**Kick-off: manual tile cutter for 1,600 mm tiles**

Floor and wall tilers now lay porcelain up to 1,600 mm long. They want to cut it on site without water, dust or mains power. We will build them a hand-worked cutter that scores a tile and then snaps it.

**Work**
- Tiles are 6 to 16 mm thick. The largest measures 1,600 × 800 × 16 mm and weighs about 50 kg. It must be cut over its full length.
- Scoring should need no more than 100 N of hand force. The score should be straight within 0.5 mm.
- For snapping, 400 N of hand force must put at least 1,800 N on the tile.
- Repeat cuts must be settable from 50 to 600 mm wide. Square tiles of 300 to 800 mm must also be cut corner to corner.
- The user must see where the cut will run before he scores.
- It takes the trade's standard scoring wheel: 22 mm across, 6 mm bore, 6 mm wide.

**Transport**
- It lies in a van with 2,200 mm of floor and packs to no more than 300 mm wide.
- It weighs at most 32 kg, and one person must be able to move it about a site.
- Nothing may slide or swing out while it is carried.

**Conditions**
It stands on rough floors among grit, tile dust and splashes. Anything electrical runs on cells sold in any shop.

**Business**
We plan 2,000 a year. This is a mid-priced trade tool: cost matters, but a tiler will pay for a cutter that stays true. We are a sheet-metal fabricator. This volume won't pay for stamping dies, and final assembly is by hand with ordinary tools.

The designer's answer:

## What the tile asks of the frame

Snapping sets the loads. The grip lies about 575 mm behind the lever's pivot and the breaker foot 106 mm behind it on a 16 mm tile, so 400 N gives 400 × 575/106 ≈ 2,170 N. On a 6 mm tile the arms are 590 and 98 mm, which gives 2,400 N. The difference, 2,400 − 400 = 2,000 N, pulls the rail upward.

With the head at mid-bed, each end post carries 1,000 N at 945 mm from the middle, a moment of 945 N m in both base and rail.

## Choosing the layout

| Question | Chosen | Alternative and why it loses |
|---|---|---|
| Guide | One flat bar on edge, 17.5 × 44.5 mm | Two 40 × 3 mm tubes nearly match its mass and stiffness, but must be set parallel over 1.9 m |
| Running gear | Ball bearings | Plain pads: up to 780 N on the rail when scoring, at a friction of 0.15, adds about 117 N of drag |
| Snapping | Foot on the scoring lever | A separate press means moving a 50 kg tile after scoring |
| Base | Folded steel channel with lips | The same section in aluminium sags three times as far, about 46 mm against 15 |
| Side support | Folding arms | A fixed table as wide as the open arms, 1,170 mm, misses the 300 mm limit |

## Fitting 1,600 mm of cut into the van

The head takes up 188 mm of rail. Add a stroke of 1,617 mm, buffers of 30 and 10 mm and two 40 mm posts, and the length is 1,925 mm. The wheel starts behind the rear edge of a full tile. On thinner tiles it runs past the front edge into a gap in the front stop, where a rubber buffer catches it. On a 16 mm tile its axis stops about 1.5 mm past that edge; with the front stop 2 mm farther forward it would stop about 0.4 mm short.

## A base that stands on the floor

The base is 80 × 40 mm, of 2 mm S355. Lips of 18 mm turn in under its legs and raise the section modulus from about 1,680 to 3,570 mm³. The mid-bed stress is then 945,000/3,570 ≈ 265 MPa against a yield of 355. Without lips it would be about 560 MPa.

A folded ridge runs along the centre. Its top stands 1 mm above two 10 mm sponge pads, so the pads yield and the tile bends over the ridge.

## Keeping the score straight

Four upright stacks of four bearings grip the rail's sides. Set screws push the left stacks in until the play is gone. The stacks sit on the side plates that hold the wheel, so play in the lever's pivot doesn't steer it. The price is that they tilt with the lever. I lean them 3° so that they stand square on a 10 mm tile; over the thickness range they stay within 5° of square.

Three bearings sit on each cross pin above and below the rail. If the user leans on a bottomed lever, the rear pin takes 400 × 612/73 ≈ 3,350 N, or 1,120 N per bearing against a static rating of 1,370 N. Two bearings would be overloaded.

## One lever for wheel and foot

At rest the wheel clears a 16 mm tile by about 1.8 mm, and fully down it stops 0.8 mm above the ridge. The hand sets the force, so thickness needs no adjustment. A caged spring returns the lever to rest.

The hanging foot reaches lower than the wheel, so it must be out of the way during scoring. It swings up, and two magnets in it hold to the ends of the rear bearing pins. Lifting the lever 5° past rest tips it off. With the head against the front bumper, the foot stands on the tile 1 to 8 mm short of the front stop. Its soles slope 2°, so the wings' tips press first, where they bend the tile most.

## Arms, fence and sight line

Two slotted measuring arms and two plain arms turn on upright studs. Disc springs give friction that holds them open or folded. The fence slides in the slots and clamps with wing nuts; its face runs from 34.5 to 683 mm from the score. A notched corner stop on the fence locates diagonal cuts.

A class 2 line laser on two AAA cells shows the cut. Two screws draw its case into a sponge pad and so aim it.

## Making 2,000 a year

Whether this volume pays for moulds and casting dies has to be costed. Sheet parts are laser cut and folded.

| Pieces | Material | Process and what it asks |
|---|---|---|
| Base, ridge, posts, arms | S355 | Laser, press brake, weld, powder coat; inside radius of one thickness |
| Cross plates, shelves, seats, lugs | S355 | Laser, weld, powder coat; stock thicknesses |
| Rail | C45 | Sawn bar, tapped, hardened, ground, chromed; 0.25 mm allowance per face |
| Axle, spring rod | 11SMnPb30 | Turned from 8 mm bright bar, zinc plated |
| Stack pins | C10C | Cold headed, grooves rolled, zinc plated; one diameter |
| Lever, side plates, foot | A380 | Die cast, machined, coated; draft and cored lumps |
| Carriage; fence bar | 6061; 6063 | Extruded, sawn, drilled, anodised; constant section |
| Front stop; scales | 6061; 5052 | Sawn and machined bar; laser-cut and engraved sheet |
| Bed pads, arm strips, case pad | Sponge rubber | Cut from strip or sheet |
| Bumper, foot pads, rear buffer | NBR | Cut from sheet or cord |
| Wheel buffer, oil lid | NBR | Transfer moulded |
| Felts | Felt | Die-cut |
| Return spring | Spring steel | Coiled, closed ends |
| Grips, oil pot, hub caps; transport wheels | PP; PA6 | Injection moulded; even walls |
| Handle, fence blocks, corner stop | PA6-GF30 | Injection moulded; cored |
| Laser case and lid | ABS | Injection moulded; snap fits |

Bearings, bushes, scoring wheel, fasteners, disc springs, magnets, ball oiler and laser parts are bought in standard sizes.

## Building it up

1. Press the clinch nuts into the base, weld the frame and coat it.
2. Fit pads, buffers, front stop and handle.
3. Build the carriage, and cage the spring in the lever.
4. Close the side plates round both; add bearing stacks, oil pot, wheel and foot.
5. Slide head and bumper onto the rail, lower it into the open posts, centre it with its cross bolts and lock the nuts.
6. Add arms, fence, laser and transport wheels. Take up the side play, aim the laser and cut a test tile.

## Verdict against the brief

| Target | Verdict |
|---|---|
| 1,600 mm tile, 6 to 16 mm thick | Stroke 1,617 mm and free bed 1,691 mm: met. On a full-length 16 mm tile the wheel runs about 1.5 mm past the front edge, which the 1.5 mm of weld error allowed by the posts' slots can use up: the front post needs a closer tolerance to the stop. Whether the break runs out cleanly is to be tested. With the head on the bumper, the foot stands only 1 to 8 mm short of the stop, and from a 6 mm tile to the lever's lowest point it swings forward from 98 to 84 mm behind the pivot, so the user must draw the head 20 mm back from the bumper before snapping; a mark for this must be added |
| 50 kg tile | Met on a flat floor: the base and the arms' tips carry its 490 N. Where a rough floor leaves a tip clear, the hinge's load has to be worked out |
| Scoring within 100 N | To be tested; 100 N puts about 690 to 880 N on the wheel |
| Score straight within 0.5 mm | Not shown: 48 × 210,000 × 19,900 × 0.5/1,891³ ≈ 15 N sideways at mid-length bends the rail 0.5 mm if its ends can turn freely. The side push must be measured, and the rail widened if it is more |
| 1,800 N from 400 N | Met at the front stop: 2,170 to 2,400 N. Missed at mid-bed on thinner tiles |
| Repeat cuts 50 to 600 mm | Met: 34.5 to 683 mm |
| Diagonals, 300 to 800 mm tiles | Met: the side corners lie 212 to 566 mm from the score, and the notch reaches 35 to 684 mm; the foot must stand about 80 mm behind the tile's front corner, where the tile is wide enough for both pads |
| Visible cut line | Not shown: the laser's lens stands 27 mm above a 16 mm tile, so the line grazes it. Brightness and aim are to be tested, and the laser raised if the line is faint |
| Standard wheel | Met: 6.1 mm gap, M6 bolt |
| 2,200 mm long, 300 mm wide | Met with the head locked near the front, so that the lever doesn't overhang the rear: 1,925 mm, and about 225 mm folded |
| 32 kg, moved by one person | Weight met: 28 kg. It has two wheels and a handle near mid-length, but carrying it by hand is missed: the heavy rail, at 11.7 kg, lies 146 mm to one side of the handle, so the centre of gravity is at least 11.7 × 146/28 ≈ 61 mm off and the machine turns in the hand. The handle must move to a removable clamp on the rail, above that centre. The clamp's form and where it is kept during cutting have to be worked out, and its hold on the oiled rail is to be tested |
| Nothing moves when carried | To be tested: a wing screw clamps the head; the arms have friction but no latch, and magnets alone hold the foot; whatever swings out needs a latch |
| Grit and splashes | To be tested: sealed bearings, plated or coated steel, oiled rail |
| Cells from any shop | Met: two AAA |
| Mid-price | Not costed: pieces, tooling and hours must be priced before release |
| Final assembly by hand | Met: steps 5 and 6 need only hand tools and glue |

The mid-bed miss comes from the light frame and isn't settled. At 1,800 N there, rail and base part by roughly 20 mm, while the foot has only 13 mm of travel left on a 6 mm tile, so the lever bottoms. Tiles must be snapped near the front stop, where the post is close. I ask the buyer whether that is enough; if not, rail and base must be stiffer, with 32 − 28 = 4 kg left for it.

Two other weak spots stay open. The hardest 16 mm porcelain may need more than 2,170 N; if break tests show it, the lever must be longer. A side push above roughly 100 N at the grip may leave a slight set in the side plates, which the set screws take up; that figure is an estimate to be tested, and the plates need thicker walls if users push harder. A third I accept: the user must swing the foot back up by hand.

The model that follows still has its handle on the base, no mark for snapping and no closer tolerance for the front post. These hold up its release, as do the open tests and prices, and the mid-bed miss until the buyer accepts it or the frame is stiffer.

design.py (build123d, millimetres) builds the pieces and their assembly, and ends with product, the parts list, where each made piece names the folder of its shop programs. Its other words: bodies: what moves as one, the first standing still; joins: how the copies of a body hold; joints: a tree, each at 0 in the pose drawn; stops: copies that meet at the end of a range; loops: pins that close a linkage; followers: pushed along until they touch; springs: their two ends; cables: drawn only; order: each copy with the way it comes from, and how far; show: about six seconds of the product at work; along: threaded on before the wire is fixed; bends: pressed aside as the other moves; carries: the load of its use; yearly: how many are made in a year; spec: the ratings, loads, sizes and flows of such a product; turn: leaves its place by turning. Part 1 of 2:

FILE: design.py
"""Manual single-rail tile cutter. The user stands at y = 0 and pushes the head toward the wheeled front end."""
from functools import cache
from math import radians, sin, tan

from build123d import *


CLEARANCE = {3: 3.4, 3.5: 3.8, 4: 4.5, 5: 5.5, 6: 6.4, 8: 8.4, 10: 10.5}  # holes for screws
DRAFT, PRESS_FIT, SLIP_FIT, WALL, WASHER_T = 1.5, 0.03, 0.03, 2, 1.6
CLIP_T, GROOVE_D, GROOVE_W, PIN_END, PIN_CHAMFER = 0.9, 7, 0.95, 2, 0.5  # pins with grooves for E-clips DIN 6799 7

# Frame
LENGTH, BASE_W, BASE_H = 1925, 80, 40
SHEET, PLATE, SEAT_T, WELD_GAP = 2, 4, 6, 0.8
SIDE = BASE_W / 2
BASE_LIP, CLINCH_HOLE = 18, 6.4  # a lip is turned in under each leg, which doubles the base's strength in bending
RAKE_L, RAKE_H = 40, 28  # the base's front corners are cut away, so that it tips onto its wheels
CROSS_PLATE_Y = [0, 148, 858, 1716, LENGTH - RAKE_L - SHEET]  # two lie under the ends of a full tile, where it is broken
END_HOLE_PITCH, END_HOLE_Z = 54, 20
RIDGE_PEAK, RIDGE_ANGLE = 10.5, 35
POST_D, POST_H, POST_SLOT, POST_SLOT_Z, SHELF_Z = 40, 150, 22, 139.5, 131
PAD_W, PAD_T, PAD_X = 28, 10, 25
STOP_Y, STOP_GAP, STOP_W, STOP_D, STOP_H = 1731, 42, 55, 75, 15  # with the head on the bumper, the foot stands on the tile's edge, short of the stop
STOP_HOLES, COUNTERBORE_D, COUNTERBORE_DEPTH = [(8, -20), (8, 20)], 10, 6
STOP_TICK_PITCH, STOP_TICKS, STOP_TICK_LENGTHS, STOP_TICK_W, STOP_TICK_DEPTH = 5, 10, (4, 7), 1, 0.2
PAD_L, BUFFER_W, BUFFER_H = STOP_Y - POST_D - 4, STOP_GAP - 1, STOP_H
AXLE_Y, AXLE_Z, TYRE_D, TYRE_W, CAP_D = LENGTH - 28, 28, 55, 26, 51
RIM_BORE, HUB_L, WHEEL_RIBS, BEAD, BEAD_DEPTH = 47, 22, 8, 0.6, 7  # under the hub cap, whose bead snaps into the rim and is ramped both ways
HUB_PLAY = 0.4
AXLE_GROOVE = SIDE + 2 * WASHER_T + HUB_L + 2 * HUB_PLAY
AXLE_HALF = AXLE_GROOVE + GROOVE_W + PIN_END
HANDLE_Y, HANDLE_Z, HANDLE_H, HANDLE_REACH = 906, 16, 18, 39
HANDLE_PITCH, HANDLE_FOOT = 138, 4.5

# Rail and carriage
RAIL_BAR, RAIL_EDGE, GRINDING = (18, 45), 1, 0.5
RAIL_W, RAIL_H = RAIL_BAR[0] - GRINDING, RAIL_BAR[1] - GRINDING
RAIL_Z, RAIL_END, RAIL_BOLT_Y = 162.5, 3, 17
RAIL_SLOT = 3  # under the nuts: takes up the welded frame's error in length
BUMPER_SIZE, BUMPER_DROP, BUMPER_HOLE = (58, 70, 3), 5, (RAIL_W + 0.4, RAIL_H + 0.4, 0.5)
REAR_BUFFER_AT, REAR_BUFFER_D, REAR_BUFFER_L = (-21.5, 155), 20, 30  # stops the head before the parked foot meets the post
BEARING_D, BEARING_W, PIN_D, SHIM_T, PLAY = 22, 7, 8, 0.5, 0.05  # 608 bearings, which slide onto h8 pins
ROLLER_Z, STACK_X = (RAIL_H + BEARING_D) / 2 + PLAY, (RAIL_W + BEARING_D) / 2 + PLAY
CARRIAGE_Y = 1369
CARRIAGE_W, CARRIAGE_H, CARRIAGE_TAIL, CARRIAGE_MITRE = 28.5, 103, -70, 25
CARRIAGE_SIDE, CARRIAGE_ROOF = 3, 5.5  # its sides stand 2.5 clear of the rail
AXLES = [(0, ROLLER_Z), (12, -ROLLER_Z), (-61, ROLLER_Z), (-30, -ROLLER_Z)]  # three bearings on each; the first is also the lever's pivot
FELT_AT, FELT_PIN, FELT_HOLE, FELT_T, FELT_SIZE = (-79, ROLLER_Z), 6, 5, 10, (12, BEARING_D + 2, 1)  # drawn 1 mm into the rail

# Head: places are (along, up) from the middle between the bearing stacks, with the lever level
TILT, PRESS, LIFT, PARKED = 9, 13.5, 5, -103.5  # the lever's rest, and its travel down and up; the foot's swing to its catch
PIVOT, FOOT_PIVOT = (31, 34), (-61, -61)
WHEEL_D, WHEEL_W, WHEEL_BORE, WHEEL_FROM_FOOT = 22, 6, 6, (19, -36.5)
STACK_Y, STACK_GAP, LUG_L, LUG_TOP, LUG_IN, LUG_OUT, ADJUSTER_Z = 81, 32, 22, 28, 10, 31, 22
STACK_TILT = 3  # the stacks stand square to the rail with the wheel on a 10 mm tile
STACK_PIN_D, STACK_GROOVES = PIN_D - PLAY, (-LUG_TOP - 0.2 - GROOVE_W, LUG_TOP + 0.2)
STACK_PIN_ENDS = (-45, STACK_GROOVES[1] + GROOVE_W + PIN_END)
ADJUSTED_HOLE, BOLT_HOLE, WHEEL_HOLE, WHEEL_GAP, HINGE_HOLE = 9, 6.2, 6.1, WHEEL_W + 0.1, 8.2
BUSH_D, BUSH_L, BUSH_SEAT = 10, 6, 7.8  # blind H7 seats of wrapped bushes 8 x 10, which shut the pivot pin in
PLATE_IN, PLATE_OUT, TAIL_OUT, TAIL_R, PLATE_BOSS_D = 15, 25, 19.5, 11.5, 17
PLATE_WALL, PLATE_RIB_Z, LOCK_AT, LOCK_GAP = 3.5, -39, (-41, -14), 0.75  # a wing screw in the left plate locks the head for carrying
JAW_D, JAW_X = 11, RAIL_W / 2 + 0.4  # the wing screw clamps the rail against the right plate's jaw, which spares the stacks' lugs
PLATE_OUTLINE = [(-65, 132), (-86, 93), (-52, 41), (-46, -32), (-34, -64), (24, -64), (43, -38), (42, 48), (-38, 125)]
PLATE_WINDOWS, WINDOW_R = [[(0, 29), (-32, 0), (0, -29), (32, 0)], [(-44, 107), (-55, 91), (-8, 43), (6, 58)]], 3
LEVER_BOLTS, TIE_BOLT = [(-64, 115), (-76, 93), (-61, 70)], (-29, -55)  # each of the three clamps two ribs of the lever
BOSS_STOCK, SOLE_STOCK = 0.7, 0.8  # machining allowances
LEVER_TIP, LEVER_TOP, LEVER_PARTING, LEVER_FLOOR, LEVER_HALF, CHEEK = -650, 131, 102, 56.5, 15.5, 21
HEEL = Pos(PIVOT) * Rot(0, 0, TILT - PRESS) * Pos(0, CARRIAGE_H / 2 - ROLLER_Z + PLAY)  # lands flat on the carriage, with finger room left under the grip
LEVER_HEEL = [tuple((HEEL * Pos(along, 0)).position)[:2] for along in (-100, -70)]
NOSE_TOP, NOSE_SEAT, TONGUE_FLAT, RUN_OUT = 124, 115, (-86, -30), 9  # between the side plates
LEVER_PLAN = [(LEVER_HALF, LEVER_TIP), (LEVER_HALF, -210), (CHEEK, -198), (CHEEK, -99), (16.4, -93), (16.4, -42), (11.5, -35), (11.5, 5), (5, 11.5)]
LEVER_SIDE = [(LEVER_TIP + 1, LEVER_PARTING), (-336, LEVER_PARTING), (-335, 70), (-192, 90), (-160, 70), (-80, 70),  # grip, keel, cheeks
              *LEVER_HEEL, (-30, LEVER_PARTING), (15, LEVER_PARTING), (15, NOSE_TOP), (-46, NOSE_TOP),  # heel, nose
              (-64, LEVER_TOP + 1), (LEVER_TIP + 2, LEVER_TOP + 1)]
KEEL_Y, KEEL_SIZE, KEEL_STEP = -257, (27.5, 160, 5), [(-345, 78), (-215, 86), (-215, LEVER_FLOOR), (-345, LEVER_FLOOR)]
LEVER_CELLS = {  # ceiling: (from, to, width); grip, keel and cheeks are open below
    128: [(-644, -615.5, 26.5), (-610.5, -521.5, 26.5), (-516.5, -427, 26.5), (-426, -336, 25), (-333, -266, 23), (-264, -198, 23),
          (-196, -118.5, 33), (-113.5, -101, 36), (-113.5, -86, 23), (-84, -71, 23)],
    124: [(-69, -55, 23)], 121: [(-53, -40, 23), (-38, -12, 17)], NOSE_SEAT: [(-9.5, 9.5, 19)], 78: [(-125, -107, 32)]}
ROD_Z, ROD_HOLE, DIMPLE_D, DRILL_POINT = 49.5, 8.8, 14, 140  # the spring's rod stands in a dimple of the carriage and rocks in the lever's nose
ROD_TOP, ROD_THREAD, ROD_CHAMFER, SPRING_Z = NOSE_TOP + 8 - ROD_Z, 10, 0.8, PIN_END + CLIP_T + WASHER_T  # from the centre of its round end
SPRING_D, SPRING_WIRE, SPRING_L = 14, 2.4, NOSE_SEAT - ROD_Z - SPRING_Z  # caged by the dome nut, so that the lever rests on it and lifts off freely
GRIP_Y, GRIP_Z, GRIP_L, GRIP_H, GRIP_T, GRIP_PITCH = -566, 115.5, 148, 25, 3.5, 94
POT_Y, POT_TOP, POT_W, POT_L, POT_H = -154, 78, 28, 52, 27
POT_BRACKET, POT_SCREW_Y, POT_SCREW_PITCH, SPOUT_Y, LID_NECK = 24, -116, 12, 17, 2
NIPPLE_Y, NIPPLE_Z, NIPPLE_HOLE, POT_FELT_SIZE = -14, -11.5, 5.9, (23.5, 47.5, 3)  # an oil can fills it from the left side
FOOT_T, FOOT_TOP, FOOT_SOLE, FOOT_ARCH, FOOT_SPAN, EAR_OUT, FOOT_BOSS, FOOT_RIBS = 24, -12.5, -44, 16, 80, 26, (21, -29), (52, 65)
FOOT_CROWN, FOOT_CROWN_R = -30.5, 16  # the arch is round, since each break pulls on its crown
SOLE_SLOPE = 2  # the wings' tips bear first, where they bend the tile most
SOLE_DROP = (FOOT_SPAN - FOOT_ARCH) * tan(radians(SOLE_SLOPE))
FOOT_PAD_X, FOOT_PAD_T, FOOT_PAD_SIZE = 52, 4, (52, 18, 1.5)  # they reach a strip 35 wide
MAGNET_HOLE, MAGNET_T, MAGNET_GAP = 6.1, 4, 0.1  # two N42 magnets 6 x 4 hold the parked foot to the ends of the rear stacks' pins

# Arms and fence
ARM_Y, ARM_START, ARM_END, ARM_W, ARM_H, ARM_SHEET = (803, 1615), 44.5, 713, 62, BASE_H + PAD_T, 1.5
ARM_STEP, SCALE_Z = (26, 34), ARM_H - 3.5  # the top steps down, so that the tile slides on the steel, clear of the scale and its screws
NOTCH_X, NOTCH_W, NOTCH_H = 77, 10, 33
ARM_PIVOT_X, ARM_PIVOT_Y, ARM_LUG_Z, PLAIN_LUG_Z, SEAT_EYE = 66, 13, 37.5, 32, 10  # the fence's bolt passes over the lug
FAR_LEG_START, FAR_LEG_Z, FAR_FOOT_L = 60, 24, 80  # the far leg reaches the floor at the tip only
THRUST_T, DISC_T, DISC_CONE, DISCS = 1.5, 1, 0.15, (3, 3, 1, 1)  # nested disc springs on each hinge, pressed 0.4 flatter than free: 1,300 N each
SLOT_Y, SLOT_W, SLOT_START, SLOT_END = 16, 9, 48, 705  # for the square neck of an M8 coach bolt
SCALE_Y, SCALE_W, SCALE_T, SCALE_START, SCALE_END, SCALE_SCREW_X = 44, 18, 1, 48, 706, (78, 684)
TICK_START, TICK_EDGE, TICK_PITCH, TICK_GROUPS = 50, 1 - SCALE_W / 2, 1, 64  # millimetres from the score line
TICK_LENGTHS = (9, 3, 3, 3, 3, 6, 3, 3, 3, 3)
PLAIN_X, PLAIN_Y, PLAIN_L, PLAIN_STUB, PLAIN_W, PLAIN_WEB = -64, (646, 1449), 395, 12, 22, 13
PLAIN_FOOT_L, PLAIN_TOE, PIERCING_X, PIERCING_Z, PIERCING_PITCH = 52, -17, -200, 21, 124
FENCE_X, FENCE_W, FENCE_H, FENCE_Z, FENCE_WALL, FENCE_R = 259, 35, 15, 53, 2, 1
BLOCK_L, BLOCK_H, BLOCK_PARTING = 100, FENCE_Z + FENCE_H - ARM_H, FENCE_Z + FENCE_WALL - ARM_H
FENCE_L = ARM_Y[1] - ARM_Y[0] - BLOCK_L
CORNER_Y, CORNER_L, CORNER_REACH, CORNER_BOSS, CORNER_ROOF, THUMB_PITCH, THUMB_Z = 1440, 130, 68, 27.5, 4.5, 72, 9
FENCE_SIDE, SPIGOT_L, NUT_POCKET, SADDLE_W, THUMB_L = 3, 24, 23.4, FENCE_W + 1, 20
NUT_SEAT = BLOCK_H - 3  # sunk, so that the parked foot passes over the wing nuts

# Laser: places are (across, up) from the middle of the case's lower edge
CASE_Z, CASE_W, CASE_H, CASE_D, LID_D = 52, 62, 54, 24, 5
CASE_SCREW_Z, CASE_SCREW_PITCH, LENS_Z, SWITCH_X = 26, 20, 42, -21
CASE_PAD_SIZE, CASE_PAD_T, CASE_GAP = (CASE_W, CASE_H, 3), 5, 3.5  # the two screws draw the case into its pad, and so aim the line
BAY_Z, BAY_W, BAY_H, BAY_FLOOR = 16, 56.4, 26.5, 12  # bay of the cell holder
CATCH_DEPTH, LID_TAB, BARB_L = 15.5, 12, 3  # the lid's snap
CELL_D, CELL_L, CELL_PITCH = 10.3, 44.3, 11.6  # alkaline AAA cells, too weak to need a fuse

ON_FLOOR = (Align.CENTER, Align.CENTER, Align.MIN)
HANGING = (Align.CENTER, Align.CENTER, Align.MAX)
UPRIGHT = (Align.CENTER, Align.MIN)
RIGHT, LEFT, FRONT, REAR, DOWN = Rot(0, 90, 0), Rot(0, -90, 0), Rot(-90, 0, 0), Rot(90, 0, 0), Rot(180, 0, 0)

# Places; the z of a screw's place points out of its hole
CARRIAGE = Pos(0, CARRIAGE_Y, RAIL_Z)
HEAD_ON_CARRIAGE, LIFTED_HEAD = (Pos(0, *AXLES[0]) * Rot(-tilt, 0, 0) * Pos(0, -PIVOT[0], -PIVOT[1]) for tilt in (TILT, TILT + LIFT))
HEAD = CARRIAGE * HEAD_ON_CARRIAGE
STACKS_ON_HEAD = [Pos(x, y, 0) * Rot(STACK_TILT, 0, 0) for x in (STACK_X, -STACK_X) for y in (-STACK_Y, STACK_Y)]
CARRIAGE_NOSE = round((LIFTED_HEAD * STACKS_ON_HEAD[1] * Pos(0, -LUG_L / 2, -LUG_TOP)).position.Y - PLAY, 1)  # the lower lugs end the lift on it
FOOT_ON_HEAD = Pos(0, *FOOT_PIVOT) * Rot(TILT, 0, 0)
FOOT = HEAD * FOOT_ON_HEAD
SOLES = [Rot(0, 0, turn) * Pos(FOOT_ARCH, 0, FOOT_SOLE) * Rot(0, SOLE_SLOPE, 0) for turn in (0, 180)]
CATCHES = [(FOOT_ON_HEAD * Rot(PARKED, 0, 0)).inverse() * stack * Pos(0, 1, STACK_PIN_ENDS[0] - MAGNET_GAP) for stack in STACKS_ON_HEAD[::2]]
WHEEL_AT = tuple((FOOT_ON_HEAD * Pos(0, *WHEEL_FROM_FOOT)).position)[1:]
ROD = HEAD * Pos(0, 0, ROD_Z)
DIMPLE = Pos((HEAD_ON_CARRIAGE * Pos(0, 0, ROD_Z)).position) * Pos(0, 0, -PIN_D / 2 / sin(radians(DRILL_POINT / 2)))
LOCK = Pos(-PLATE_OUT, *LOCK_AT) * LEFT
GRIPS = [Pos(0, GRIP_Y, LEVER_PARTING) * Rot(0, 0, turn) * Pos(LEVER_HALF, 0) * Rot(0, -DRAFT, 0) * Pos(0, 0, GRIP_Z - LEVER_PARTING) * RIGHT
         for turn in (0, 180)]
GRIP_SCREWS = [grip * Pos(0, side * GRIP_PITCH / 2) for grip in GRIPS for side in (-1, 1)]
POT = HEAD * Pos(0, POT_Y, POT_TOP)
POT_SCREWS = [Pos(side * POT_SCREW_PITCH / 2, POT_SCREW_Y, POT_TOP) * DOWN for side in (-1, 1)]
NIPPLE = Pos(-POT_W / 2, NIPPLE_Y) * Rot(0, -DRAFT, 0) * Pos(0, 0, NIPPLE_Z) * LEFT
STACKS = [HEAD * stack for stack in STACKS_ON_HEAD]
ADJUSTERS = [stack * Pos(STACK_X - LUG_OUT, 0, z) * LEFT for stack in STACKS_ON_HEAD[2:] for z in (-ADJUSTER_Z, ADJUSTER_Z)]
ROLLERS = [CARRIAGE * Pos(0, y, z) * RIGHT for y, z in AXLES]
BEARINGS = [place * Pos(0, 0, (k - count / 2) * BEARING_W) for places, count in ((STACKS, 4), (ROLLERS, 3)) for place in places for k in range(count)]
ENDS = [Pos(0, 0, 0), Pos(0, LENGTH, 0) * Rot(0, 0, 180)]
RAIL_BOLTS = [Pos(0, y, RAIL_Z) * RIGHT for y in (RAIL_BOLT_Y, LENGTH - RAIL_BOLT_Y)]
STOPS = [Pos(0, STOP_Y + STOP_D / 2, BASE_H) * Rot(0, 0, turn) * Pos(STOP_GAP / 2, 0) for turn in (0, 180)]
STOP_SCREWS = [stop * Pos(*hole) for stop in STOPS for hole in STOP_HOLES]
HANDLE_SCREWS = [Pos(-SIDE, HANDLE_Y + side * HANDLE_PITCH / 2, HANDLE_Z) * LEFT for side in (-1, 1)]
HANDLE_HOLES = [Pos(side * HANDLE_PITCH / 2, HANDLE_FOOT, HANDLE_H / 2) * FRONT for side in (-1, 1)]
AXLE_ENDS = [Pos(SIDE, AXLE_Y, AXLE_Z) * RIGHT, Pos(-SIDE, AXLE_Y, AXLE_Z) * LEFT]
ARM_HINGES = [Pos(ARM_PIVOT_X, y + ARM_PIVOT_Y, ARM_LUG_Z) for y in ARM_Y]
PLAIN_HINGES = [Pos(PLAIN_X, y, PLAIN_LUG_Z) for y in PLAIN_Y]
SEATS = [hinge * Pos(0, 0, -THRUST_T - SEAT_T) for hinge in ARM_HINGES + PLAIN_HINGES]
SCALE_SCREWS = [Pos(x, SCALE_Y, SCALE_Z) for x in SCALE_SCREW_X]
FENCE = Pos(FENCE_X, sum(ARM_Y) / 2 + SLOT_Y, FENCE_Z + FENCE_H / 2)
FENCE_SCREWS = [Pos(0, side * (FENCE_L - SPIGOT_L) / 2, -FENCE_H / 2) * DOWN for side in (-1, 1)]
BLOCKS = [Pos(FENCE_X, y + SLOT_Y, ARM_H) * Rot(0, 0, turn) for y, turn in zip(ARM_Y, (0, 180))]
THUMBS = [Pos(FENCE_X, CORNER_Y + side * THUMB_PITCH / 2, FENCE_Z + THUMB_Z) * RIGHT for side in (-1, 1)]
THUMB_HOLES = [Pos(side * THUMB_PITCH / 2, -CORNER_BOSS, THUMB_Z) * REAR for side in (-1, 1)]
CASE = Pos(0, LENGTH - POST_D - CASE_GAP, CASE_Z) * REAR
CASE_SCREWS = [CASE * Pos(side * CASE_SCREW_PITCH / 2, CASE_SCREW_Z) * DOWN for side in (-1, 1)]
SWITCH = CASE * Pos(SWITCH_X, LENS_Z, CASE_D)
HOLDER = CASE * Pos(0, BAY_Z, BAY_FLOOR)


def outline(points, radius):
    """A polygon with rounded corners."""
    with BuildSketch() as shape:
        Polygon(*points, align=None)
        fillet(shape.vertices(), radius)
    return shape.sketch


def both_sides(points):
    """The right half of an outline, followed by its mirror image."""
    return points + [(-x, y) for x, y in reversed(points)]


def drafted(part, depth, edge=0, angle=DRAFT, back=0, mode=Mode.ADD):
    """Extrudes the part's sketch with draft and rounds the far edge; back is a second depth, on the other side of the parting."""
    plane, solids = part.pending_face_planes[0], []
    for face in part.pending_faces:
        for amount, radius in [(depth, edge), (back, 0)][:2 if back else 1]:
            neutral = plane if amount > 0 else -plane
            pull = Axis(plane.origin, neutral.z_dir)
            solid = Solid.extrude(face, plane.z_dir * amount)
            solid = solid.draft(solid.faces().sort_by(pull)[1:-1], neutral, angle)
            solids.append(solid.fillet(radius, solid.faces().sort_by(pull)[-1].edges()) if radius else solid)
    part.pending_faces, part.pending_face_planes = [], []
    add(solids, mode=mode)


def channel(width, height, sheet):
    """The section of a folded channel that stands on its legs; the inside radius is one thickness."""
    with BuildSketch() as shape:
        Rectangle(width, height, align=UPRIGHT)
        fillet(shape.vertices().group_by(Axis.Y)[-1], 2 * sheet)
        Rectangle(width - 2 * sheet, height - sheet, align=UPRIGHT, mode=Mode.SUBTRACT)
        fillet(shape.vertices().group_by(Axis.Y)[-2], sheet)
    return shape.sketch


def grooved_pin(d, start, end, grooves):
    """A chamfered pin along z, with a clip's groove above each of the given heights."""
    with BuildPart() as pin:
        with Locations((0, 0, start)):
            Cylinder(d / 2, end - start, align=ON_FLOOR)
        chamfer(pin.edges().filter_by(GeomType.CIRCLE), PIN_CHAMFER)
        with BuildSketch(Plane.XZ), Locations([(GROOVE_D / 2, z) for z in grooves]):
            Rectangle(d, GROOVE_W, align=Align.MIN)
        revolve(mode=Mode.SUBTRACT)
    return pin.part

# Frame

def make_base():
    with BuildPart() as base:
        with BuildSketch(Plane.XZ):
            with Locations((0, BASE_H / 2)):
                RectangleRounded(BASE_W, BASE_H, 2 * SHEET)
                RectangleRounded(BASE_W - 2 * SHEET, BASE_H - 2 * SHEET, SHEET, mode=Mode.SUBTRACT)
            Rectangle(BASE_W - 2 * BASE_LIP, BASE_H, mode=Mode.SUBTRACT)
        extrude(amount=-LENGTH)
        with BuildSketch(Plane.YZ):
            Polygon((LENGTH - RAKE_L, 0), (LENGTH, 0), (LENGTH, RAKE_H), (LENGTH - RAKE_L, 3 * SHEET), align=None)
        extrude(amount=SIDE, both=True, mode=Mode.SUBTRACT)
        with Locations(STOP_SCREWS + HANDLE_SCREWS):
            Hole(CLINCH_HOLE / 2, SHEET)  # for self-clinching nuts M5
        with Locations(AXLE_ENDS):
            Hole(CLEARANCE[8] / 2, SHEET)
    return base.part

def make_cross_plate():
    with BuildPart() as plate:
        with BuildSketch():
            with Locations((0, BASE_H - SHEET)):
                RectangleRounded(BASE_W - 2 * SHEET - WELD_GAP, BASE_H - 2 * SHEET - WELD_GAP / 2, SHEET, align=(Align.CENTER, Align.MAX))
            Rectangle(BASE_W - 2 * BASE_LIP - WELD_GAP, BASE_H / 2, align=UPRIGHT)  # stands on the floor between the lips
            with Locations((0, END_HOLE_Z)), GridLocations(END_HOLE_PITCH, 0, 2, 1):
                Circle(3, mode=Mode.SUBTRACT)
        extrude(amount=SHEET)
    return plate.part


def make_ridge():
    half = RIDGE_PEAK * tan(radians(RIDGE_ANGLE))
    with BuildPart() as ridge:
        with BuildSketch(Plane.XZ):
            with BuildLine():
                FilletPolyline((-half, 0), (0, RIDGE_PEAK), (half, 0), radius=SHEET)
                offset(amount=SHEET, side=Side.LEFT)
            make_face()
        extrude(amount=LENGTH, dir=(0, 1, 0))
    return ridge.part


def make_post():
    with BuildPart() as post:
        with BuildSketch():
            add(channel(BASE_W, POST_D, PLATE))
        extrude(amount=POST_H)
        fillet(post.edges().group_by(Axis.Z)[-1].group_by(Axis.Y)[0], 16)
        with BuildSketch(Plane.XZ):
            with Locations((0, POST_SLOT_Z - BASE_H)):
                Rectangle(POST_SLOT, POST_H, align=UPRIGHT)
            add(outline([(-16, -8), (16, -8), (0, 16)], 3))  # clears the ridge
            with Locations((0, CASE_Z + CASE_SCREW_Z - BASE_H)), GridLocations(CASE_SCREW_PITCH, 0, 2, 1):
                Circle(2)
        extrude(amount=-POST_D, mode=Mode.SUBTRACT)
        fillet(post.edges().filter_by(Axis.Y).group_by(Axis.Z)[-1].filter_by_position(Axis.X, -POST_SLOT, POST_SLOT), 4)
        with BuildSketch(Plane.YZ), Locations((RAIL_BOLT_Y, RAIL_Z - BASE_H)):
            SlotCenterToCenter(RAIL_SLOT, CLEARANCE[10])
        extrude(amount=SIDE, both=True, mode=Mode.SUBTRACT)
    return post.part


def make_shelf():
    with BuildPart() as shelf:
        with BuildSketch() as shape:
            Rectangle(BASE_W - 2 * PLATE - WELD_GAP, POST_D - PLATE, align=UPRIGHT)
            fillet(shape.vertices().group_by(Axis.Y)[-1], PLATE)
        extrude(amount=PLATE)
    return shelf.part


def make_seat(*edges):
    """A hinge seat: a plate between two edges that run from the base's side to a round eye."""
    with BuildPart() as seat:
        with BuildSketch():
            with BuildLine():
                for points in edges:
                    FilletPolyline(*points, radius=SEAT_T / 2)
                for end in (0, -1):
                    Line(*(points[end] for points in edges))
            make_face()
            Circle(SEAT_EYE)
            Circle(CLEARANCE[8] / 2, mode=Mode.SUBTRACT)
        extrude(amount=SEAT_T)
    return seat.part


def make_arm_seat():
    """Cranked, so that the arm's near leg swings in beside it; the end of the far leg stops on its shoulder"""
    root, shoulder = SIDE - ARM_PIVOT_X, FAR_LEG_START - ARM_PIVOT_X - 0.1
    return make_seat([(root, 85), (shoulder, 60), (shoulder, 44), (12, 44), (34, 30), (34, 8), (12, -SEAT_EYE), (0, -SEAT_EYE)],
                     [(root, 10), (-18, 24.5), (-SEAT_EYE, 24.5), (-SEAT_EYE, 0)])


def make_plain_seat():
    """Hooked round the end of the plain arm's web, which stops on its finger"""
    root, finger = -SIDE - PLAIN_X, PLAIN_WEB + 0.1
    return make_seat([(root, 48), (-43, 24), (-43, finger), (-30, finger), (-22, 20), (5, 20), (14, 15), (14, SEAT_EYE), (0, SEAT_EYE)],
                     [(root, -45), (-SEAT_EYE, -14), (-SEAT_EYE, 0)])


def make_bed_pad():
    with BuildPart() as pad:
        Box(PAD_W, PAD_L, PAD_T, align=ON_FLOOR)
    return pad.part


def make_front_stop():
    with BuildPart() as stop:
        Box(STOP_W, STOP_D, STOP_H, align=(Align.MIN, Align.CENTER, Align.MIN))
        with Locations(Pos(0, 0, STOP_H)), Locations(STOP_HOLES):
            CounterBoreHole(CLEARANCE[5] / 2, COUNTERBORE_D / 2, COUNTERBORE_DEPTH)
        with BuildSketch(Plane.XY.offset(STOP_H)):  # ticks on both edges, so that it serves left and right
            for k in range(STOP_TICKS):
                with Locations(((k + 1) * STOP_TICK_PITCH, 0)), GridLocations(0, STOP_D, 1, 2):
                    SlotCenterToCenter(2 * STOP_TICK_LENGTHS[k % 2], STOP_TICK_W, rotation=90)
        extrude(amount=-STOP_TICK_DEPTH, mode=Mode.SUBTRACT)
    return stop.part


def make_wheel_buffer():
    """Covers the ridge in the front stop's gap, where the wheel drops off the tile."""
    with BuildPart() as buffer:
        with BuildSketch(Plane.XZ):
            add(outline(both_sides([(3, 11.2), (11, 0), (BUFFER_W / 2, 0), (BUFFER_W / 2, BUFFER_H)]), 1))
        extrude(amount=STOP_D, dir=(0, 1, 0))
    return buffer.part


def make_rail():
    with BuildPart() as rail:
        with BuildSketch(Plane.XZ.offset(-RAIL_END)):
            RectangleRounded(*RAIL_BAR, RAIL_EDGE)
            Rectangle(RAIL_W, RAIL_H, mode=Mode.INTERSECT)
        extrude(amount=2 * RAIL_END - LENGTH)
        with Locations(Pos(0, 0, -RAIL_Z)), Locations(RAIL_BOLTS):
            Hole(5, RAIL_W)  # M10: the bolt is turned to centre the rail, then locked to the post's left flange between two nuts; its head stands clear
    return rail.part


def make_bumper():
    with BuildPart() as bumper:
        with BuildSketch():
            with Locations((0, -BUMPER_DROP)):
                RectangleRounded(*BUMPER_SIZE)
            RectangleRounded(*BUMPER_HOLE, mode=Mode.SUBTRACT)
        extrude(amount=PAD_T)
    return bumper.part


def make_rear_buffer():
    with BuildPart() as buffer:
        Cylinder(REAR_BUFFER_D / 2, REAR_BUFFER_L, align=ON_FLOOR)
    return buffer.part


def make_axle():
    return grooved_pin(PIN_D, -AXLE_HALF, AXLE_HALF, (-AXLE_GROOVE - GROOVE_W, AXLE_GROOVE))


def make_transport_wheel():
    rim, groove = RIM_BORE / 2, TYRE_W - BEAD_DEPTH
    with BuildPart() as wheel:
        with BuildSketch(Plane.XZ) as section:
            Polygon((4.15, 0), (TYRE_D / 2 - 0.5, 0), (TYRE_D / 2, TYRE_W), (rim + 0.1, TYRE_W), (rim, groove), (rim + BEAD, groove - BEAD),
                    (rim - 0.1, groove - 3.5), (rim - 0.5, 3), (7.8, 3), (7.4, HUB_L), (4.35, HUB_L), align=None)
            fillet(section.vertices().group_by(Axis.Y)[1], 1.5)
            fillet(section.vertices().group_by(Axis.Y)[0].sort_by(Axis.X)[-1], 4)
        revolve()
        with BuildSketch(Plane.XY.offset(WALL)), PolarLocations(15.5, WHEEL_RIBS):
            Rectangle(18, WALL)
        drafted(wheel, TYRE_W / 2, angle=1)
    return wheel.part


def make_hub_cap():
    spigot, tip = RIM_BORE / 2 - 0.15, -BEAD_DEPTH - 3
    with BuildPart() as cap:
        with BuildSketch(Plane.XZ) as section:
            Polygon((0, 3.7), (21.9, 2.2), (22.1, tip), (spigot - 0.2, tip), (spigot + BEAD, -BEAD_DEPTH - BEAD), (spigot, 0.1 - BEAD_DEPTH), (spigot + 0.1, 0),
                    (CAP_D / 2, 0), (CAP_D / 2 - 0.1, 4), (0, 5.5), align=None)
            fillet(section.vertices().group_by(Axis.Y)[-4] + section.vertices().group_by(Axis.Y)[-2], 1.5)
        revolve()
    return cap.part


def carry_handle_moulding():
    with BuildPart() as handle:
        with BuildSketch():
            add(outline(both_sides([(38, 27), (45, 20), (47, 0), (78, 0), (78, HANDLE_FOOT), (59, HANDLE_FOOT), (57, 25), (43, HANDLE_REACH)]), 2))
        drafted(handle, HANDLE_H, 1.2, 0.6)
        with BuildSketch():  # cored from below
            add(outline(both_sides([(39, 30), (48, 21), (50, 3), (56, 3), (54, 24), (42, HANDLE_REACH - 3)]), 2))
        drafted(handle, HANDLE_H - 3, 1, mode=Mode.SUBTRACT)
    return handle.part


def make_carry_handle():
    with BuildPart() as handle:
        add(carry_handle_moulding())
        with Locations(HANDLE_HOLES):
            Hole(CLEARANCE[5] / 2)
    return handle.part


# Head

def make_carriage():
    """Surrounds the rail between the side plates, and carries the top and bottom bearings"""
    with BuildPart() as carriage:
        with BuildSketch(Plane.XZ.offset(-CARRIAGE_NOSE)):
            RectangleRounded(CARRIAGE_W, CARRIAGE_H, 2)
            RectangleRounded(CARRIAGE_W - 2 * CARRIAGE_SIDE, CARRIAGE_H - 2 * CARRIAGE_ROOF, 1, mode=Mode.SUBTRACT)
        extrude(amount=2 * CARRIAGE_H)
        split(bisect_by=Plane(Pos(0, CARRIAGE_TAIL, 0) * Rot(CARRIAGE_MITRE, 0, 0) * FRONT))
        with Locations(Plane.YZ), Locations(AXLES):
            Hole((PIN_D + SLIP_FIT) / 2)
        with Locations(Plane.YZ), Locations(FELT_AT):
            Hole((FELT_PIN - PRESS_FIT) / 2)
        with Locations(DIMPLE):
            Cone(0, DIMPLE_D / 2, DIMPLE_D / 2 / tan(radians(DRILL_POINT / 2)), align=ON_FLOOR, mode=Mode.SUBTRACT)
    return carriage.part


def make_felt():
    """Two sit tight on a pin with the wick between them, and wipe its oil onto the rail"""
    with BuildPart() as felt:
        with BuildSketch():
            RectangleRounded(*FELT_SIZE)
            Circle(FELT_HOLE / 2, mode=Mode.SUBTRACT)
        extrude(amount=FELT_T)
    return felt.part


def lever_casting():
    with BuildPart() as lever:
        with BuildSketch(Plane.XY.offset(LEVER_PARTING)):
            add(outline(both_sides(LEVER_PLAN), 4))
        drafted(lever, LEVER_TOP - LEVER_PARTING, 2.5, back=LEVER_FLOOR - LEVER_PARTING)
        with BuildSketch(Plane.YZ) as side:
            Polygon(*LEVER_SIDE, align=None)
            fillet(side.vertices().sort_by(Axis.X)[:2], 10)
        extrude(amount=PLATE_OUT, both=True, mode=Mode.INTERSECT)
        with BuildPart(mode=Mode.SUBTRACT) as rebate:  # the keel steps in along its lower edge
            with BuildSketch(Plane.YZ):
                Polygon(*KEEL_STEP, align=None)
            extrude(amount=PLATE_OUT, both=True)
            with BuildSketch(Plane.XY.offset(LEVER_PARTING)), Locations((0, KEEL_Y)):
                RectangleRounded(*KEEL_SIZE)
            drafted(rebate, LEVER_FLOOR - LEVER_PARTING, mode=Mode.SUBTRACT)
        for ceiling, cells in LEVER_CELLS.items():
            with BuildSketch(Plane.XY.offset(LEVER_FLOOR)):
                for start, end, width in cells:
                    with Locations((0, start)):
                        RectangleRounded(width, end - start, 4.5, align=UPRIGHT)
            drafted(lever, ceiling - LEVER_FLOOR, 1.5, mode=Mode.SUBTRACT)
    return lever.part


def make_lever():
    with BuildPart() as lever:
        add(lever_casting())
        with BuildSketch(), Locations((0, sum(TONGUE_FLAT) / 2)), GridLocations(2 * (PLATE_IN + RUN_OUT), 0, 2, 1):  # seats of the side plates
            SlotCenterToCenter(TONGUE_FLAT[1] - TONGUE_FLAT[0], 2 * RUN_OUT, rotation=90)
        extrude(amount=LEVER_TOP, mode=Mode.SUBTRACT)
        with Locations(Plane.YZ), Locations(LEVER_BOLTS):
            Hole(BOLT_HOLE / 2)
        with Locations(GRIP_SCREWS):
            Hole(2, LEVER_HALF)  # M4
        with Locations(POT_SCREWS):
            Hole(1.5, 10)  # M3
        Hole(ROD_HOLE / 2)
    return lever.part


def make_spring_rod():
    """Carries the spring on a clip and a washer; its top is threaded M8 for the dome nut"""
    with BuildPart() as rod:
        Cylinder(PIN_D / 2, ROD_TOP, align=ON_FLOOR)
        chamfer(rod.edges().sort_by(Axis.Z)[-1], ROD_CHAMFER)
        Sphere(PIN_D / 2, arc_size2=0, align=HANGING)
        with BuildSketch(Plane.XZ), Locations((GROOVE_D / 2, PIN_END)):
            Rectangle(PIN_D, GROOVE_W, align=Align.MIN)
        revolve(mode=Mode.SUBTRACT)
    return rod.part


def make_stack_pin():
    return grooved_pin(STACK_PIN_D, *STACK_PIN_ENDS, STACK_GROOVES)


def make_grip():
    with BuildPart() as grip:
        with BuildSketch():
            RectangleRounded(GRIP_H, GRIP_L, 8)
        drafted(grip, GRIP_T, 2)
        with Locations((0, 0, GRIP_T)), GridLocations(0, GRIP_PITCH, 1, 2):
            CounterSinkHole(CLEARANCE[4] / 2, 4.5, counter_sink_angle=90)  # ISO 10642 M4
    return grip.part

@cache
def side_plate_casting():
    """The right one: a shell, four lugs for the bearing stacks, and a tail that holds the foot and the scoring wheel."""
    parting = Plane.YZ.offset(PLATE_IN)
    tail_place = Pos(*FOOT_PIVOT) * Rot(0, 0, TILT)
    lug_h, lug_pitch = LUG_TOP - STACK_GAP / 2, LUG_TOP + STACK_GAP / 2
    lugs = [Pos(y, 0) * Rot(0, 0, STACK_TILT) * Pos(0, side * lug_pitch / 2) for y in (-STACK_Y, STACK_Y) for side in (-1, 1)]
    wheel_y, wheel_z = WHEEL_FROM_FOOT
    with BuildSketch() as arm:  # its rear edge stops the hanging foot
        Polygon((0, TAIL_R - 1), (0, 1 - TAIL_R), (FOOT_T / 2, -TAIL_R), (FOOT_T / 2, wheel_z - 7), (wheel_y + 5, wheel_z - 7), (52, -5), (30, 28), align=None)
        fillet(arm.vertices().group_by(Axis.Y)[0], 6)
        Circle(TAIL_R)
    with BuildPart() as plate:
        with BuildSketch(parting):
            add(outline(PLATE_OUTLINE, 10))
        drafted(plate, PLATE_OUT - PLATE_IN, 2, 3)
        with BuildSketch(parting), Locations(tail_place):
            add(arm.sketch)
        drafted(plate, TAIL_OUT - PLATE_IN, angle=3)
        with BuildSketch(parting), GridLocations(0, lug_pitch, 1, 2):
            Rectangle(2 * STACK_Y, lug_h - 2)
        drafted(plate, 6.5, 1, 3)
        with BuildSketch(parting), Locations(lugs):
            Rectangle(LUG_L, lug_h)
        drafted(plate, LUG_OUT - PLATE_IN, 2, back=LUG_IN - PLATE_IN)
        with BuildSketch(parting) as room:
            add(outline(PLATE_OUTLINE, 10))
            offset(amount=-4)
            with Locations(LEVER_BOLTS[:2] + [PIVOT]):
                Circle(PLATE_BOSS_D / 2, mode=Mode.SUBTRACT)
            fillet(room.vertices(Select.LAST), 2)
            SlotArc(Edge.make_line(TIE_BOLT, LEVER_BOLTS[2]), PLATE_BOSS_D, mode=Mode.SUBTRACT)  # carries the lock's thrust to the two nearest screws
            fillet(room.vertices(Select.LAST), 2)
            with Locations((0, PLATE_RIB_Z)):  # backs the tail
                Rectangle(2 * STACK_Y, 4, mode=Mode.SUBTRACT)
            fillet(room.vertices(Select.LAST), 2)
        drafted(plate, PLATE_OUT - PLATE_IN - PLATE_WALL, 1, 4, mode=Mode.SUBTRACT)
        with BuildSketch(Plane.YZ.offset(PLATE_OUT)):
            add([outline(window, WINDOW_R) for window in PLATE_WINDOWS])
        drafted(plate, -PLATE_WALL, angle=20, mode=Mode.SUBTRACT)
        with BuildSketch(parting):  # they meet the other plate under the rail
            with Locations(tail_place):
                Circle(TAIL_R)
            with Locations(TIE_BOLT):
                Circle(6.5)
        drafted(plate, -PLATE_IN - BOSS_STOCK)
        with BuildSketch(parting), Locations(WHEEL_AT):
            Circle(6)
        drafted(plate, WHEEL_GAP / 2 - PLATE_IN - BOSS_STOCK)
        with BuildSketch(parting):  # a web braces the wheel's boss
            SlotArc(Edge.make_line(WHEEL_AT, TIE_BOLT), 6)
        drafted(plate, 4 - PLATE_IN, 1)
        inside = plate.faces().filter_by(Plane.YZ).filter_by_position(Axis.X, PLATE_IN, PLATE_IN).sort_by(SortBy.AREA)[-1]
        fillet(inside.inner_wires().sort_by(Axis.Z)[0].edges(), 0.8)
        with BuildSketch(parting), Locations(LOCK_AT):  # jaw of the head lock
            Circle(JAW_D / 2)
        drafted(plate, JAW_X - PLATE_IN - BOSS_STOCK)
        fillet(plate.edges(Select.LAST).filter_by(GeomType.CIRCLE).sort_by(Axis.X)[-1], 0.8)
        for places, x, size, depth in (([FOOT_PIVOT], -BOSS_STOCK, 12.4, 13), ([TIE_BOLT, WHEEL_AT], -BOSS_STOCK, 4.6, 17.5),
                                       ([LOCK_AT], JAW_X - BOSS_STOCK, 4.6, 13.5), (LEVER_BOLTS, PLATE_IN, 4.6, 7),
                                       ([PIVOT], PLATE_IN, 8.6, 7)):  # cored leads of the holes
            with BuildSketch(Plane.YZ.offset(x)), Locations(places):
                Circle(size / 2)
            drafted(plate, depth, 0.8, 2, mode=Mode.SUBTRACT)
        with BuildSketch(Plane.YZ.offset(LUG_IN)), Locations(lugs):  # cored lugs
            SlotOverall(LUG_L - 8, 4)
        drafted(plate, 12.5, 0.8, 3, mode=Mode.SUBTRACT)
    return plate.part


def side_plate(bolt_hole, stack_hole):
    with BuildPart() as plate:
        add(side_plate_casting())
        split(bisect_by=Plane.YZ)
        for place, gap in ((WHEEL_AT, WHEEL_GAP), (LOCK_AT, 2 * JAW_X)):
            with Locations(Plane.YZ), Locations(place):
                Cylinder(8, gap, mode=Mode.SUBTRACT)
        with Locations(STACKS_ON_HEAD[:2]):
            Hole(stack_hole / 2, LUG_TOP + 1)
        with Locations(Pos(PLATE_IN, *PIVOT) * LEFT):
            Hole(BUSH_D / 2, BUSH_SEAT)
        for places, d in ((LEVER_BOLTS + [TIE_BOLT], bolt_hole), ([FOOT_PIVOT], HINGE_HOLE), ([WHEEL_AT], WHEEL_HOLE)):
            with Locations(Plane.YZ), Locations(places):
                Hole(d / 2)
    return plate.part


def make_right_plate():
    return side_plate(6, PIN_D)  # tapped M6

def make_left_plate():
    with BuildPart() as plate:
        add(side_plate(BOLT_HOLE, ADJUSTED_HOLE).mirror(Plane.YZ))
        with Locations(ADJUSTERS):
            Hole(2, LUG_OUT - STACK_X)  # M4: the adjusters push the left stacks against the rail
        with Locations(LOCK):
            Hole(3, PLATE_OUT)  # M6
    return plate.part


def foot_casting():
    sole, ear = FOOT_SOLE - SOLE_STOCK, TAIL_OUT + 0.7
    rear, front = Plane.XZ.offset(FOOT_T / 2), Plane.XZ.offset(-FOOT_T / 2)
    with BuildPart() as foot:
        with BuildSketch(Plane.XZ) as wings:
            Polygon((0, FOOT_CROWN), *both_sides([(FOOT_ARCH, sole), (FOOT_SPAN, sole - SOLE_DROP), (FOOT_SPAN, -36), (34, -19),
                                                  (EAR_OUT, -9), (EAR_OUT, 15), (ear, 15), (ear, FOOT_TOP)]), align=None)
            fillet(wings.vertices().filter_by(lambda corner: abs(corner.X) > 1), 1)
            fillet(wings.vertices().sort_by_distance((0, FOOT_CROWN))[0], FOOT_CROWN_R)
        drafted(foot, FOOT_T / 2 + 1)
        mirror(about=Plane.XZ)
        with BuildSketch(Plane.YZ), Locations((0, FOOT_SOLE)):
            SlotCenterToCenter(-2 * FOOT_SOLE, FOOT_T, rotation=90)
        extrude(amount=FOOT_SPAN + 1, both=True, mode=Mode.INTERSECT)
        with BuildSketch(rear):
            add(outline(both_sides([(5, -32), (16, -42), (32, -42), (32, -23), (21, -14)]), 4))
        drafted(foot, 1.2, angle=10)
        with Locations(rear), Locations((0, FOOT_BOSS[1], 2.2)), GridLocations(2 * FOOT_BOSS[0], 0, 2, 1):  # round bosses with a dimple
            Cone(8, 7.5, 2, align=HANGING)
            Cone(1.2, 1.6, 2, align=HANGING, mode=Mode.SUBTRACT)
        with BuildSketch(front):  # cored from the front
            add(outline(both_sides([(6, -30), (17, -40), (31, -40), (31, -23), (26, -18.5)]), 3))
        drafted(foot, FOOT_T - 3, 1, 2.5, mode=Mode.SUBTRACT)
        with BuildSketch(front), Locations((0, WHEEL_FROM_FOOT[1])):  # clears the wheel
            RectangleRounded(WHEEL_W + 3, WHEEL_D + 2, 1)
        drafted(foot, 5.5, 1, 3, mode=Mode.SUBTRACT)
        with BuildPart(mode=Mode.SUBTRACT) as cells:  # three pockets in each face of each wing
            with BuildSketch(rear) as pockets:
                Polygon((36, -41.5), (77, -43), (77, -38), (36, -23), align=None)
                with Locations([(x, 0) for x in FOOT_RIBS]):
                    Rectangle(2, 100, mode=Mode.SUBTRACT)
                fillet(pockets.vertices(), 2)
            drafted(cells, 2 - FOOT_T / 2, 1, 3)
            mirror(about=Plane.YZ)
            mirror(about=Plane.XZ)
    return foot.part


def make_foot():
    with BuildPart() as foot:
        add(foot_casting())
        for sole in SOLES:
            with Locations(sole * Pos(-FOOT_ARCH, 0)):
                Box(2 * FOOT_SPAN, 2 * FOOT_T, 5, align=(Align.MIN, Align.CENTER, Align.MAX), mode=Mode.SUBTRACT)
        with Locations(Plane.YZ):
            Hole(HINGE_HOLE / 2)
        with Locations(CATCHES):
            Hole(MAGNET_HOLE / 2, MAGNET_T)
    return foot.part


def make_foot_pad():
    with BuildPart() as pad:
        with BuildSketch():
            RectangleRounded(*FOOT_PAD_SIZE)
        extrude(amount=FOOT_PAD_T)
    return pad.part


def oil_pot_moulding():
    with BuildPart() as pot:
        with BuildSketch(), Locations((0, POT_BRACKET / 2)):
            RectangleRounded(POT_W, POT_L + POT_BRACKET, 5)
        drafted(pot, -POT_H, 3)
        with BuildSketch():
            RectangleRounded(POT_W - 2 * WALL, POT_L - 2 * WALL, 3)
        drafted(pot, WALL - POT_H, 1, mode=Mode.SUBTRACT)
        with BuildSketch(Plane.XY.offset(1 - POT_H)), Locations((WALL - POT_W / 2, NIPPLE_Y)):  # backs the nipple
            RectangleRounded(3.6, 10, 1)
        drafted(pot, POT_H + NIPPLE_Z + 4, angle=0.5)
        with BuildSketch(Plane.XY.offset(-POT_H)), Locations((0, POT_SCREW_Y - POT_Y - 2)):  # for the screws
            RectangleRounded(POT_W - 6, POT_BRACKET - 2, 2.5)
        drafted(pot, POT_H - WALL, 0.5, 1, mode=Mode.SUBTRACT)
        with Locations((0, POT_SCREW_Y - POT_Y)), GridLocations(POT_SCREW_PITCH, 0, 2, 1):
            Hole(CLEARANCE[3] / 2)
        with Locations((0, SPOUT_Y)):
            Hole(1.7)  # squeezes the wick's 4 mm sleeve
    return pot.part


def make_oil_pot():
    with BuildPart() as pot:
        add(oil_pot_moulding())
        with Locations(NIPPLE):
            Hole(NIPPLE_HOLE / 2, 3 * WALL)
    return pot.part


def make_pot_felt():
    """Soaks up the filling, so that it feeds the wick without draining or spilling"""
    with BuildPart() as felt:
        with BuildSketch():
            RectangleRounded(*POT_FELT_SIZE)
        extrude(amount=FELT_T)
    return felt.part


def make_oil_lid():
    """A vented rubber bung, which stays in when the pot is filled."""
    with BuildPart() as lid:
        with BuildSketch():
            RectangleRounded(POT_W, POT_L, 5)
        drafted(lid, WALL, 1)
        Cone(9, 8.5, 9, align=ON_FLOOR)
        fillet(lid.edges().filter_by(lambda edge: edge.is_closed), 1)
        with BuildSketch() as plug:
            RectangleRounded(POT_W - 6.5, POT_L - 6.5, 1.75)
        extrude(amount=-4.5)
        with BuildSketch(Plane.XY.offset(-LID_NECK)):  # sealing ring, squeezed by a quarter
            offset(plug.sketch, 1.6)
        extrude(amount=-1.5)
        with Locations((0, 0, -4.5)):
            Cone(6, 5.5, 10, align=ON_FLOOR, mode=Mode.SUBTRACT)
        Hole(0.75)
    return lid.part


# Arms and fence

def make_measuring_arm():
    bends = {(ARM_W, SCALE_Z): 2 * ARM_SHEET, (ARM_STEP[1], SCALE_Z): ARM_SHEET, (ARM_STEP[0], ARM_H): 2 * ARM_SHEET, (0, ARM_H): 2 * ARM_SHEET}
    with BuildPart() as arm:
        with BuildSketch(Plane.YZ.offset(ARM_START)) as section:
            Polygon((0, -ARM_SHEET), (ARM_W, -ARM_SHEET), *bends, align=None)
            for corner, radius in bends.items():
                fillet(section.vertices().sort_by_distance(corner)[0], radius)
            offset(amount=-ARM_SHEET, mode=Mode.SUBTRACT)
            Rectangle(2 * ARM_W, ARM_H, align=UPRIGHT, mode=Mode.INTERSECT)
        extrude(amount=ARM_END - ARM_START)
        with Locations((0, ARM_W - 5)):  # lets the hinge seat pass
            Box(FAR_LEG_START, 5, ARM_H, align=Align.MIN, mode=Mode.SUBTRACT)
            Box(ARM_END - FAR_FOOT_L, 5, FAR_LEG_Z, align=Align.MIN, mode=Mode.SUBTRACT)
        fillet(arm.edges().filter_by(Axis.Y).filter_by_position(Axis.Z, -1, FAR_LEG_Z + 1), 2)
        with BuildSketch(Plane.XZ), Locations((NOTCH_X, 0)):
            RectangleRounded(NOTCH_W, 2 * NOTCH_H, 2)
        extrude(amount=-ARM_SHEET, mode=Mode.SUBTRACT)
        fillet(arm.edges(Select.LAST).filter_by(Axis.Y).group_by(Axis.Z)[0], 10)
        with BuildSketch(Plane.XY.offset(ARM_H)), Locations(((SLOT_START + SLOT_END) / 2, SLOT_Y)):
            Rectangle(SLOT_END - SLOT_START, SLOT_W)
        extrude(amount=-ARM_SHEET, mode=Mode.SUBTRACT)
        with Locations(SCALE_SCREWS):
            Hole(CLEARANCE[3] / 2)
    return arm.part


def make_lug(points):
    """A plate with a self-clinching stud M8, on which an arm turns."""
    with BuildPart() as lug:
        with BuildSketch():
            Polygon(*points, align=None)
            Circle(4, mode=Mode.SUBTRACT)
        extrude(amount=PLATE)
    return lug.part


def make_arm_lug():
    """Bridges the measuring arm's legs"""
    near, far = ARM_SHEET - ARM_PIVOT_Y, ARM_W - ARM_SHEET - ARM_PIVOT_Y - WELD_GAP / 2
    return make_lug(both_sides([(20, near), (20, 8), (6, 22), (6, far)]))


def make_plain_lug():
    """Welded along the plain arm's web, under its flange"""
    web = PLAIN_WEB - SHEET
    return make_lug([(PLAIN_STUB, -12), (PLAIN_STUB, web), (-38, web), (-38, 3), (-12, -12)])


def scale_strip():
    with BuildPart() as strip:
        with Locations((SCALE_START, 0)):
            Box(SCALE_END - SCALE_START, SCALE_W, SCALE_T, align=(Align.MIN, Align.CENTER, Align.MIN))
        with Locations([(x, 0) for x in SCALE_SCREW_X]):
            Hole(CLEARANCE[3] / 2)
    return strip.part


def make_scale():
    with BuildPart() as rule:
        add(scale_strip())
        with BuildPart(mode=Mode.PRIVATE) as ticks:
            for k, length in enumerate(TICK_LENGTHS):
                with Locations((k * TICK_PITCH, 0)):
                    Box(0.2, length, 0.3, align=(Align.CENTER, Align.MIN, Align.MAX))
        with Locations((TICK_START, TICK_EDGE, SCALE_T)), GridLocations(TICK_PITCH * len(TICK_LENGTHS), 0, TICK_GROUPS, 1, align=Align.MIN):
            add(ticks.part, clean=False, mode=Mode.SUBTRACT)
    return rule.part


def make_plain_arm():
    """A pierced web with a top flange, and a foot at its tip that meets the base when the arm is folded."""
    with BuildPart() as arm:
        with BuildSketch(Plane.YZ.offset(PLAIN_STUB)), Locations(Pos(PLAIN_TOE, BASE_H / 2) * Rot(0, 0, -90)):
            add(channel(BASE_H, PLAIN_WEB - PLAIN_TOE, SHEET))
        extrude(amount=-PLAIN_L - PLAIN_STUB)
        with Locations((PLAIN_STUB, PLAIN_WEB - PLAIN_W, BASE_H)):
            Box(2 * PLAIN_L, PLAIN_W, SHEET, align=Align.MAX, mode=Mode.SUBTRACT)
        with Locations((PLAIN_FOOT_L - PLAIN_L, PLAIN_TOE, 0)):
            Box(PLAIN_L, BASE_W, 5, align=Align.MIN, mode=Mode.SUBTRACT)
        fillet(arm.edges().filter_by(Axis.Z).group_by(Axis.Y)[0], 8)
        with BuildSketch(Plane.XZ), Locations((PIERCING_X, PIERCING_Z)), GridLocations(PIERCING_PITCH, 0, 3, 1):
            RectangleRounded(22, 9, 1, rotation=45)
            with Locations((-18, 3.5)):
                RectangleRounded(13, 7, 1, rotation=-45)
        extrude(amount=-PLAIN_WEB, mode=Mode.SUBTRACT)
    return arm.part


def make_arm_strip():
    with BuildPart() as strip:
        with Locations((PLAIN_STUB, PLAIN_WEB)):
            Box(PLAIN_L + PLAIN_STUB, PLAIN_W, PAD_T, align=(Align.MAX, Align.MAX, Align.MIN))
    return strip.part


def make_fence_bar():
    with BuildPart() as bar:
        with BuildSketch(Plane.XZ):
            RectangleRounded(FENCE_W, FENCE_H, FENCE_R)
            Rectangle(FENCE_W - 2 * FENCE_SIDE, FENCE_H - 2 * FENCE_WALL, mode=Mode.SUBTRACT)
        extrude(amount=FENCE_L / 2, both=True)
        with Locations(FENCE_SCREWS):
            Hole(CLEARANCE[3.5] / 2, FENCE_WALL)
    return bar.part


def make_fence_block():
    parting, rim = Plane.XY.offset(BLOCK_PARTING), 0.3
    spigot_w, spigot_h, screw_y = FENCE_W - 2 * FENCE_SIDE - 0.4, FENCE_H - 2 * FENCE_WALL - 0.4, (BLOCK_L + SPIGOT_L) / 2
    with BuildPart() as block:
        with BuildSketch(parting):
            RectangleRounded(FENCE_W, BLOCK_L, 3)
        drafted(block, BLOCK_H - BLOCK_PARTING, 1.5, 1, back=rim - BLOCK_PARTING)
        with BuildSketch(parting), Locations((0, screw_y - 2)):  # inside the bar
            RectangleRounded(spigot_w, SPIGOT_L + 4, 3)
        drafted(block, spigot_h, 1, 1)
        with BuildSketch(Plane.XY.offset(rim)):
            RectangleRounded(FENCE_W - 5, BLOCK_L - 5, 1.5)
        drafted(block, BLOCK_H - rim - 3, 1, 1, mode=Mode.SUBTRACT)
        with BuildSketch(parting), Locations((0, screw_y - 1)):
            RectangleRounded(spigot_w - 5, SPIGOT_L - 3, 1.5)
        drafted(block, spigot_h - 2, 1, 1, mode=Mode.SUBTRACT)
        with Locations((0, screw_y, BLOCK_PARTING)):
            Cone(3.6, 3.8, spigot_h - 1, align=ON_FLOOR)
            Cone(1.45, 1.35, spigot_h - 2, align=ON_FLOOR, mode=Mode.SUBTRACT)
        Cone(9, 9.3, NUT_SEAT, align=ON_FLOOR)  # the boss that the wing nut clamps on the arm
        Cone(6.2, 5.9, NUT_SEAT - 3, align=ON_FLOOR, mode=Mode.SUBTRACT)
        with Locations((0, 0, NUT_SEAT)):
            Cone(11, 12, 4)
            Cone(9, 9.5, BLOCK_H - NUT_SEAT, align=ON_FLOOR, mode=Mode.SUBTRACT)
        Hole(CLEARANCE[8] / 2)
    return block.part
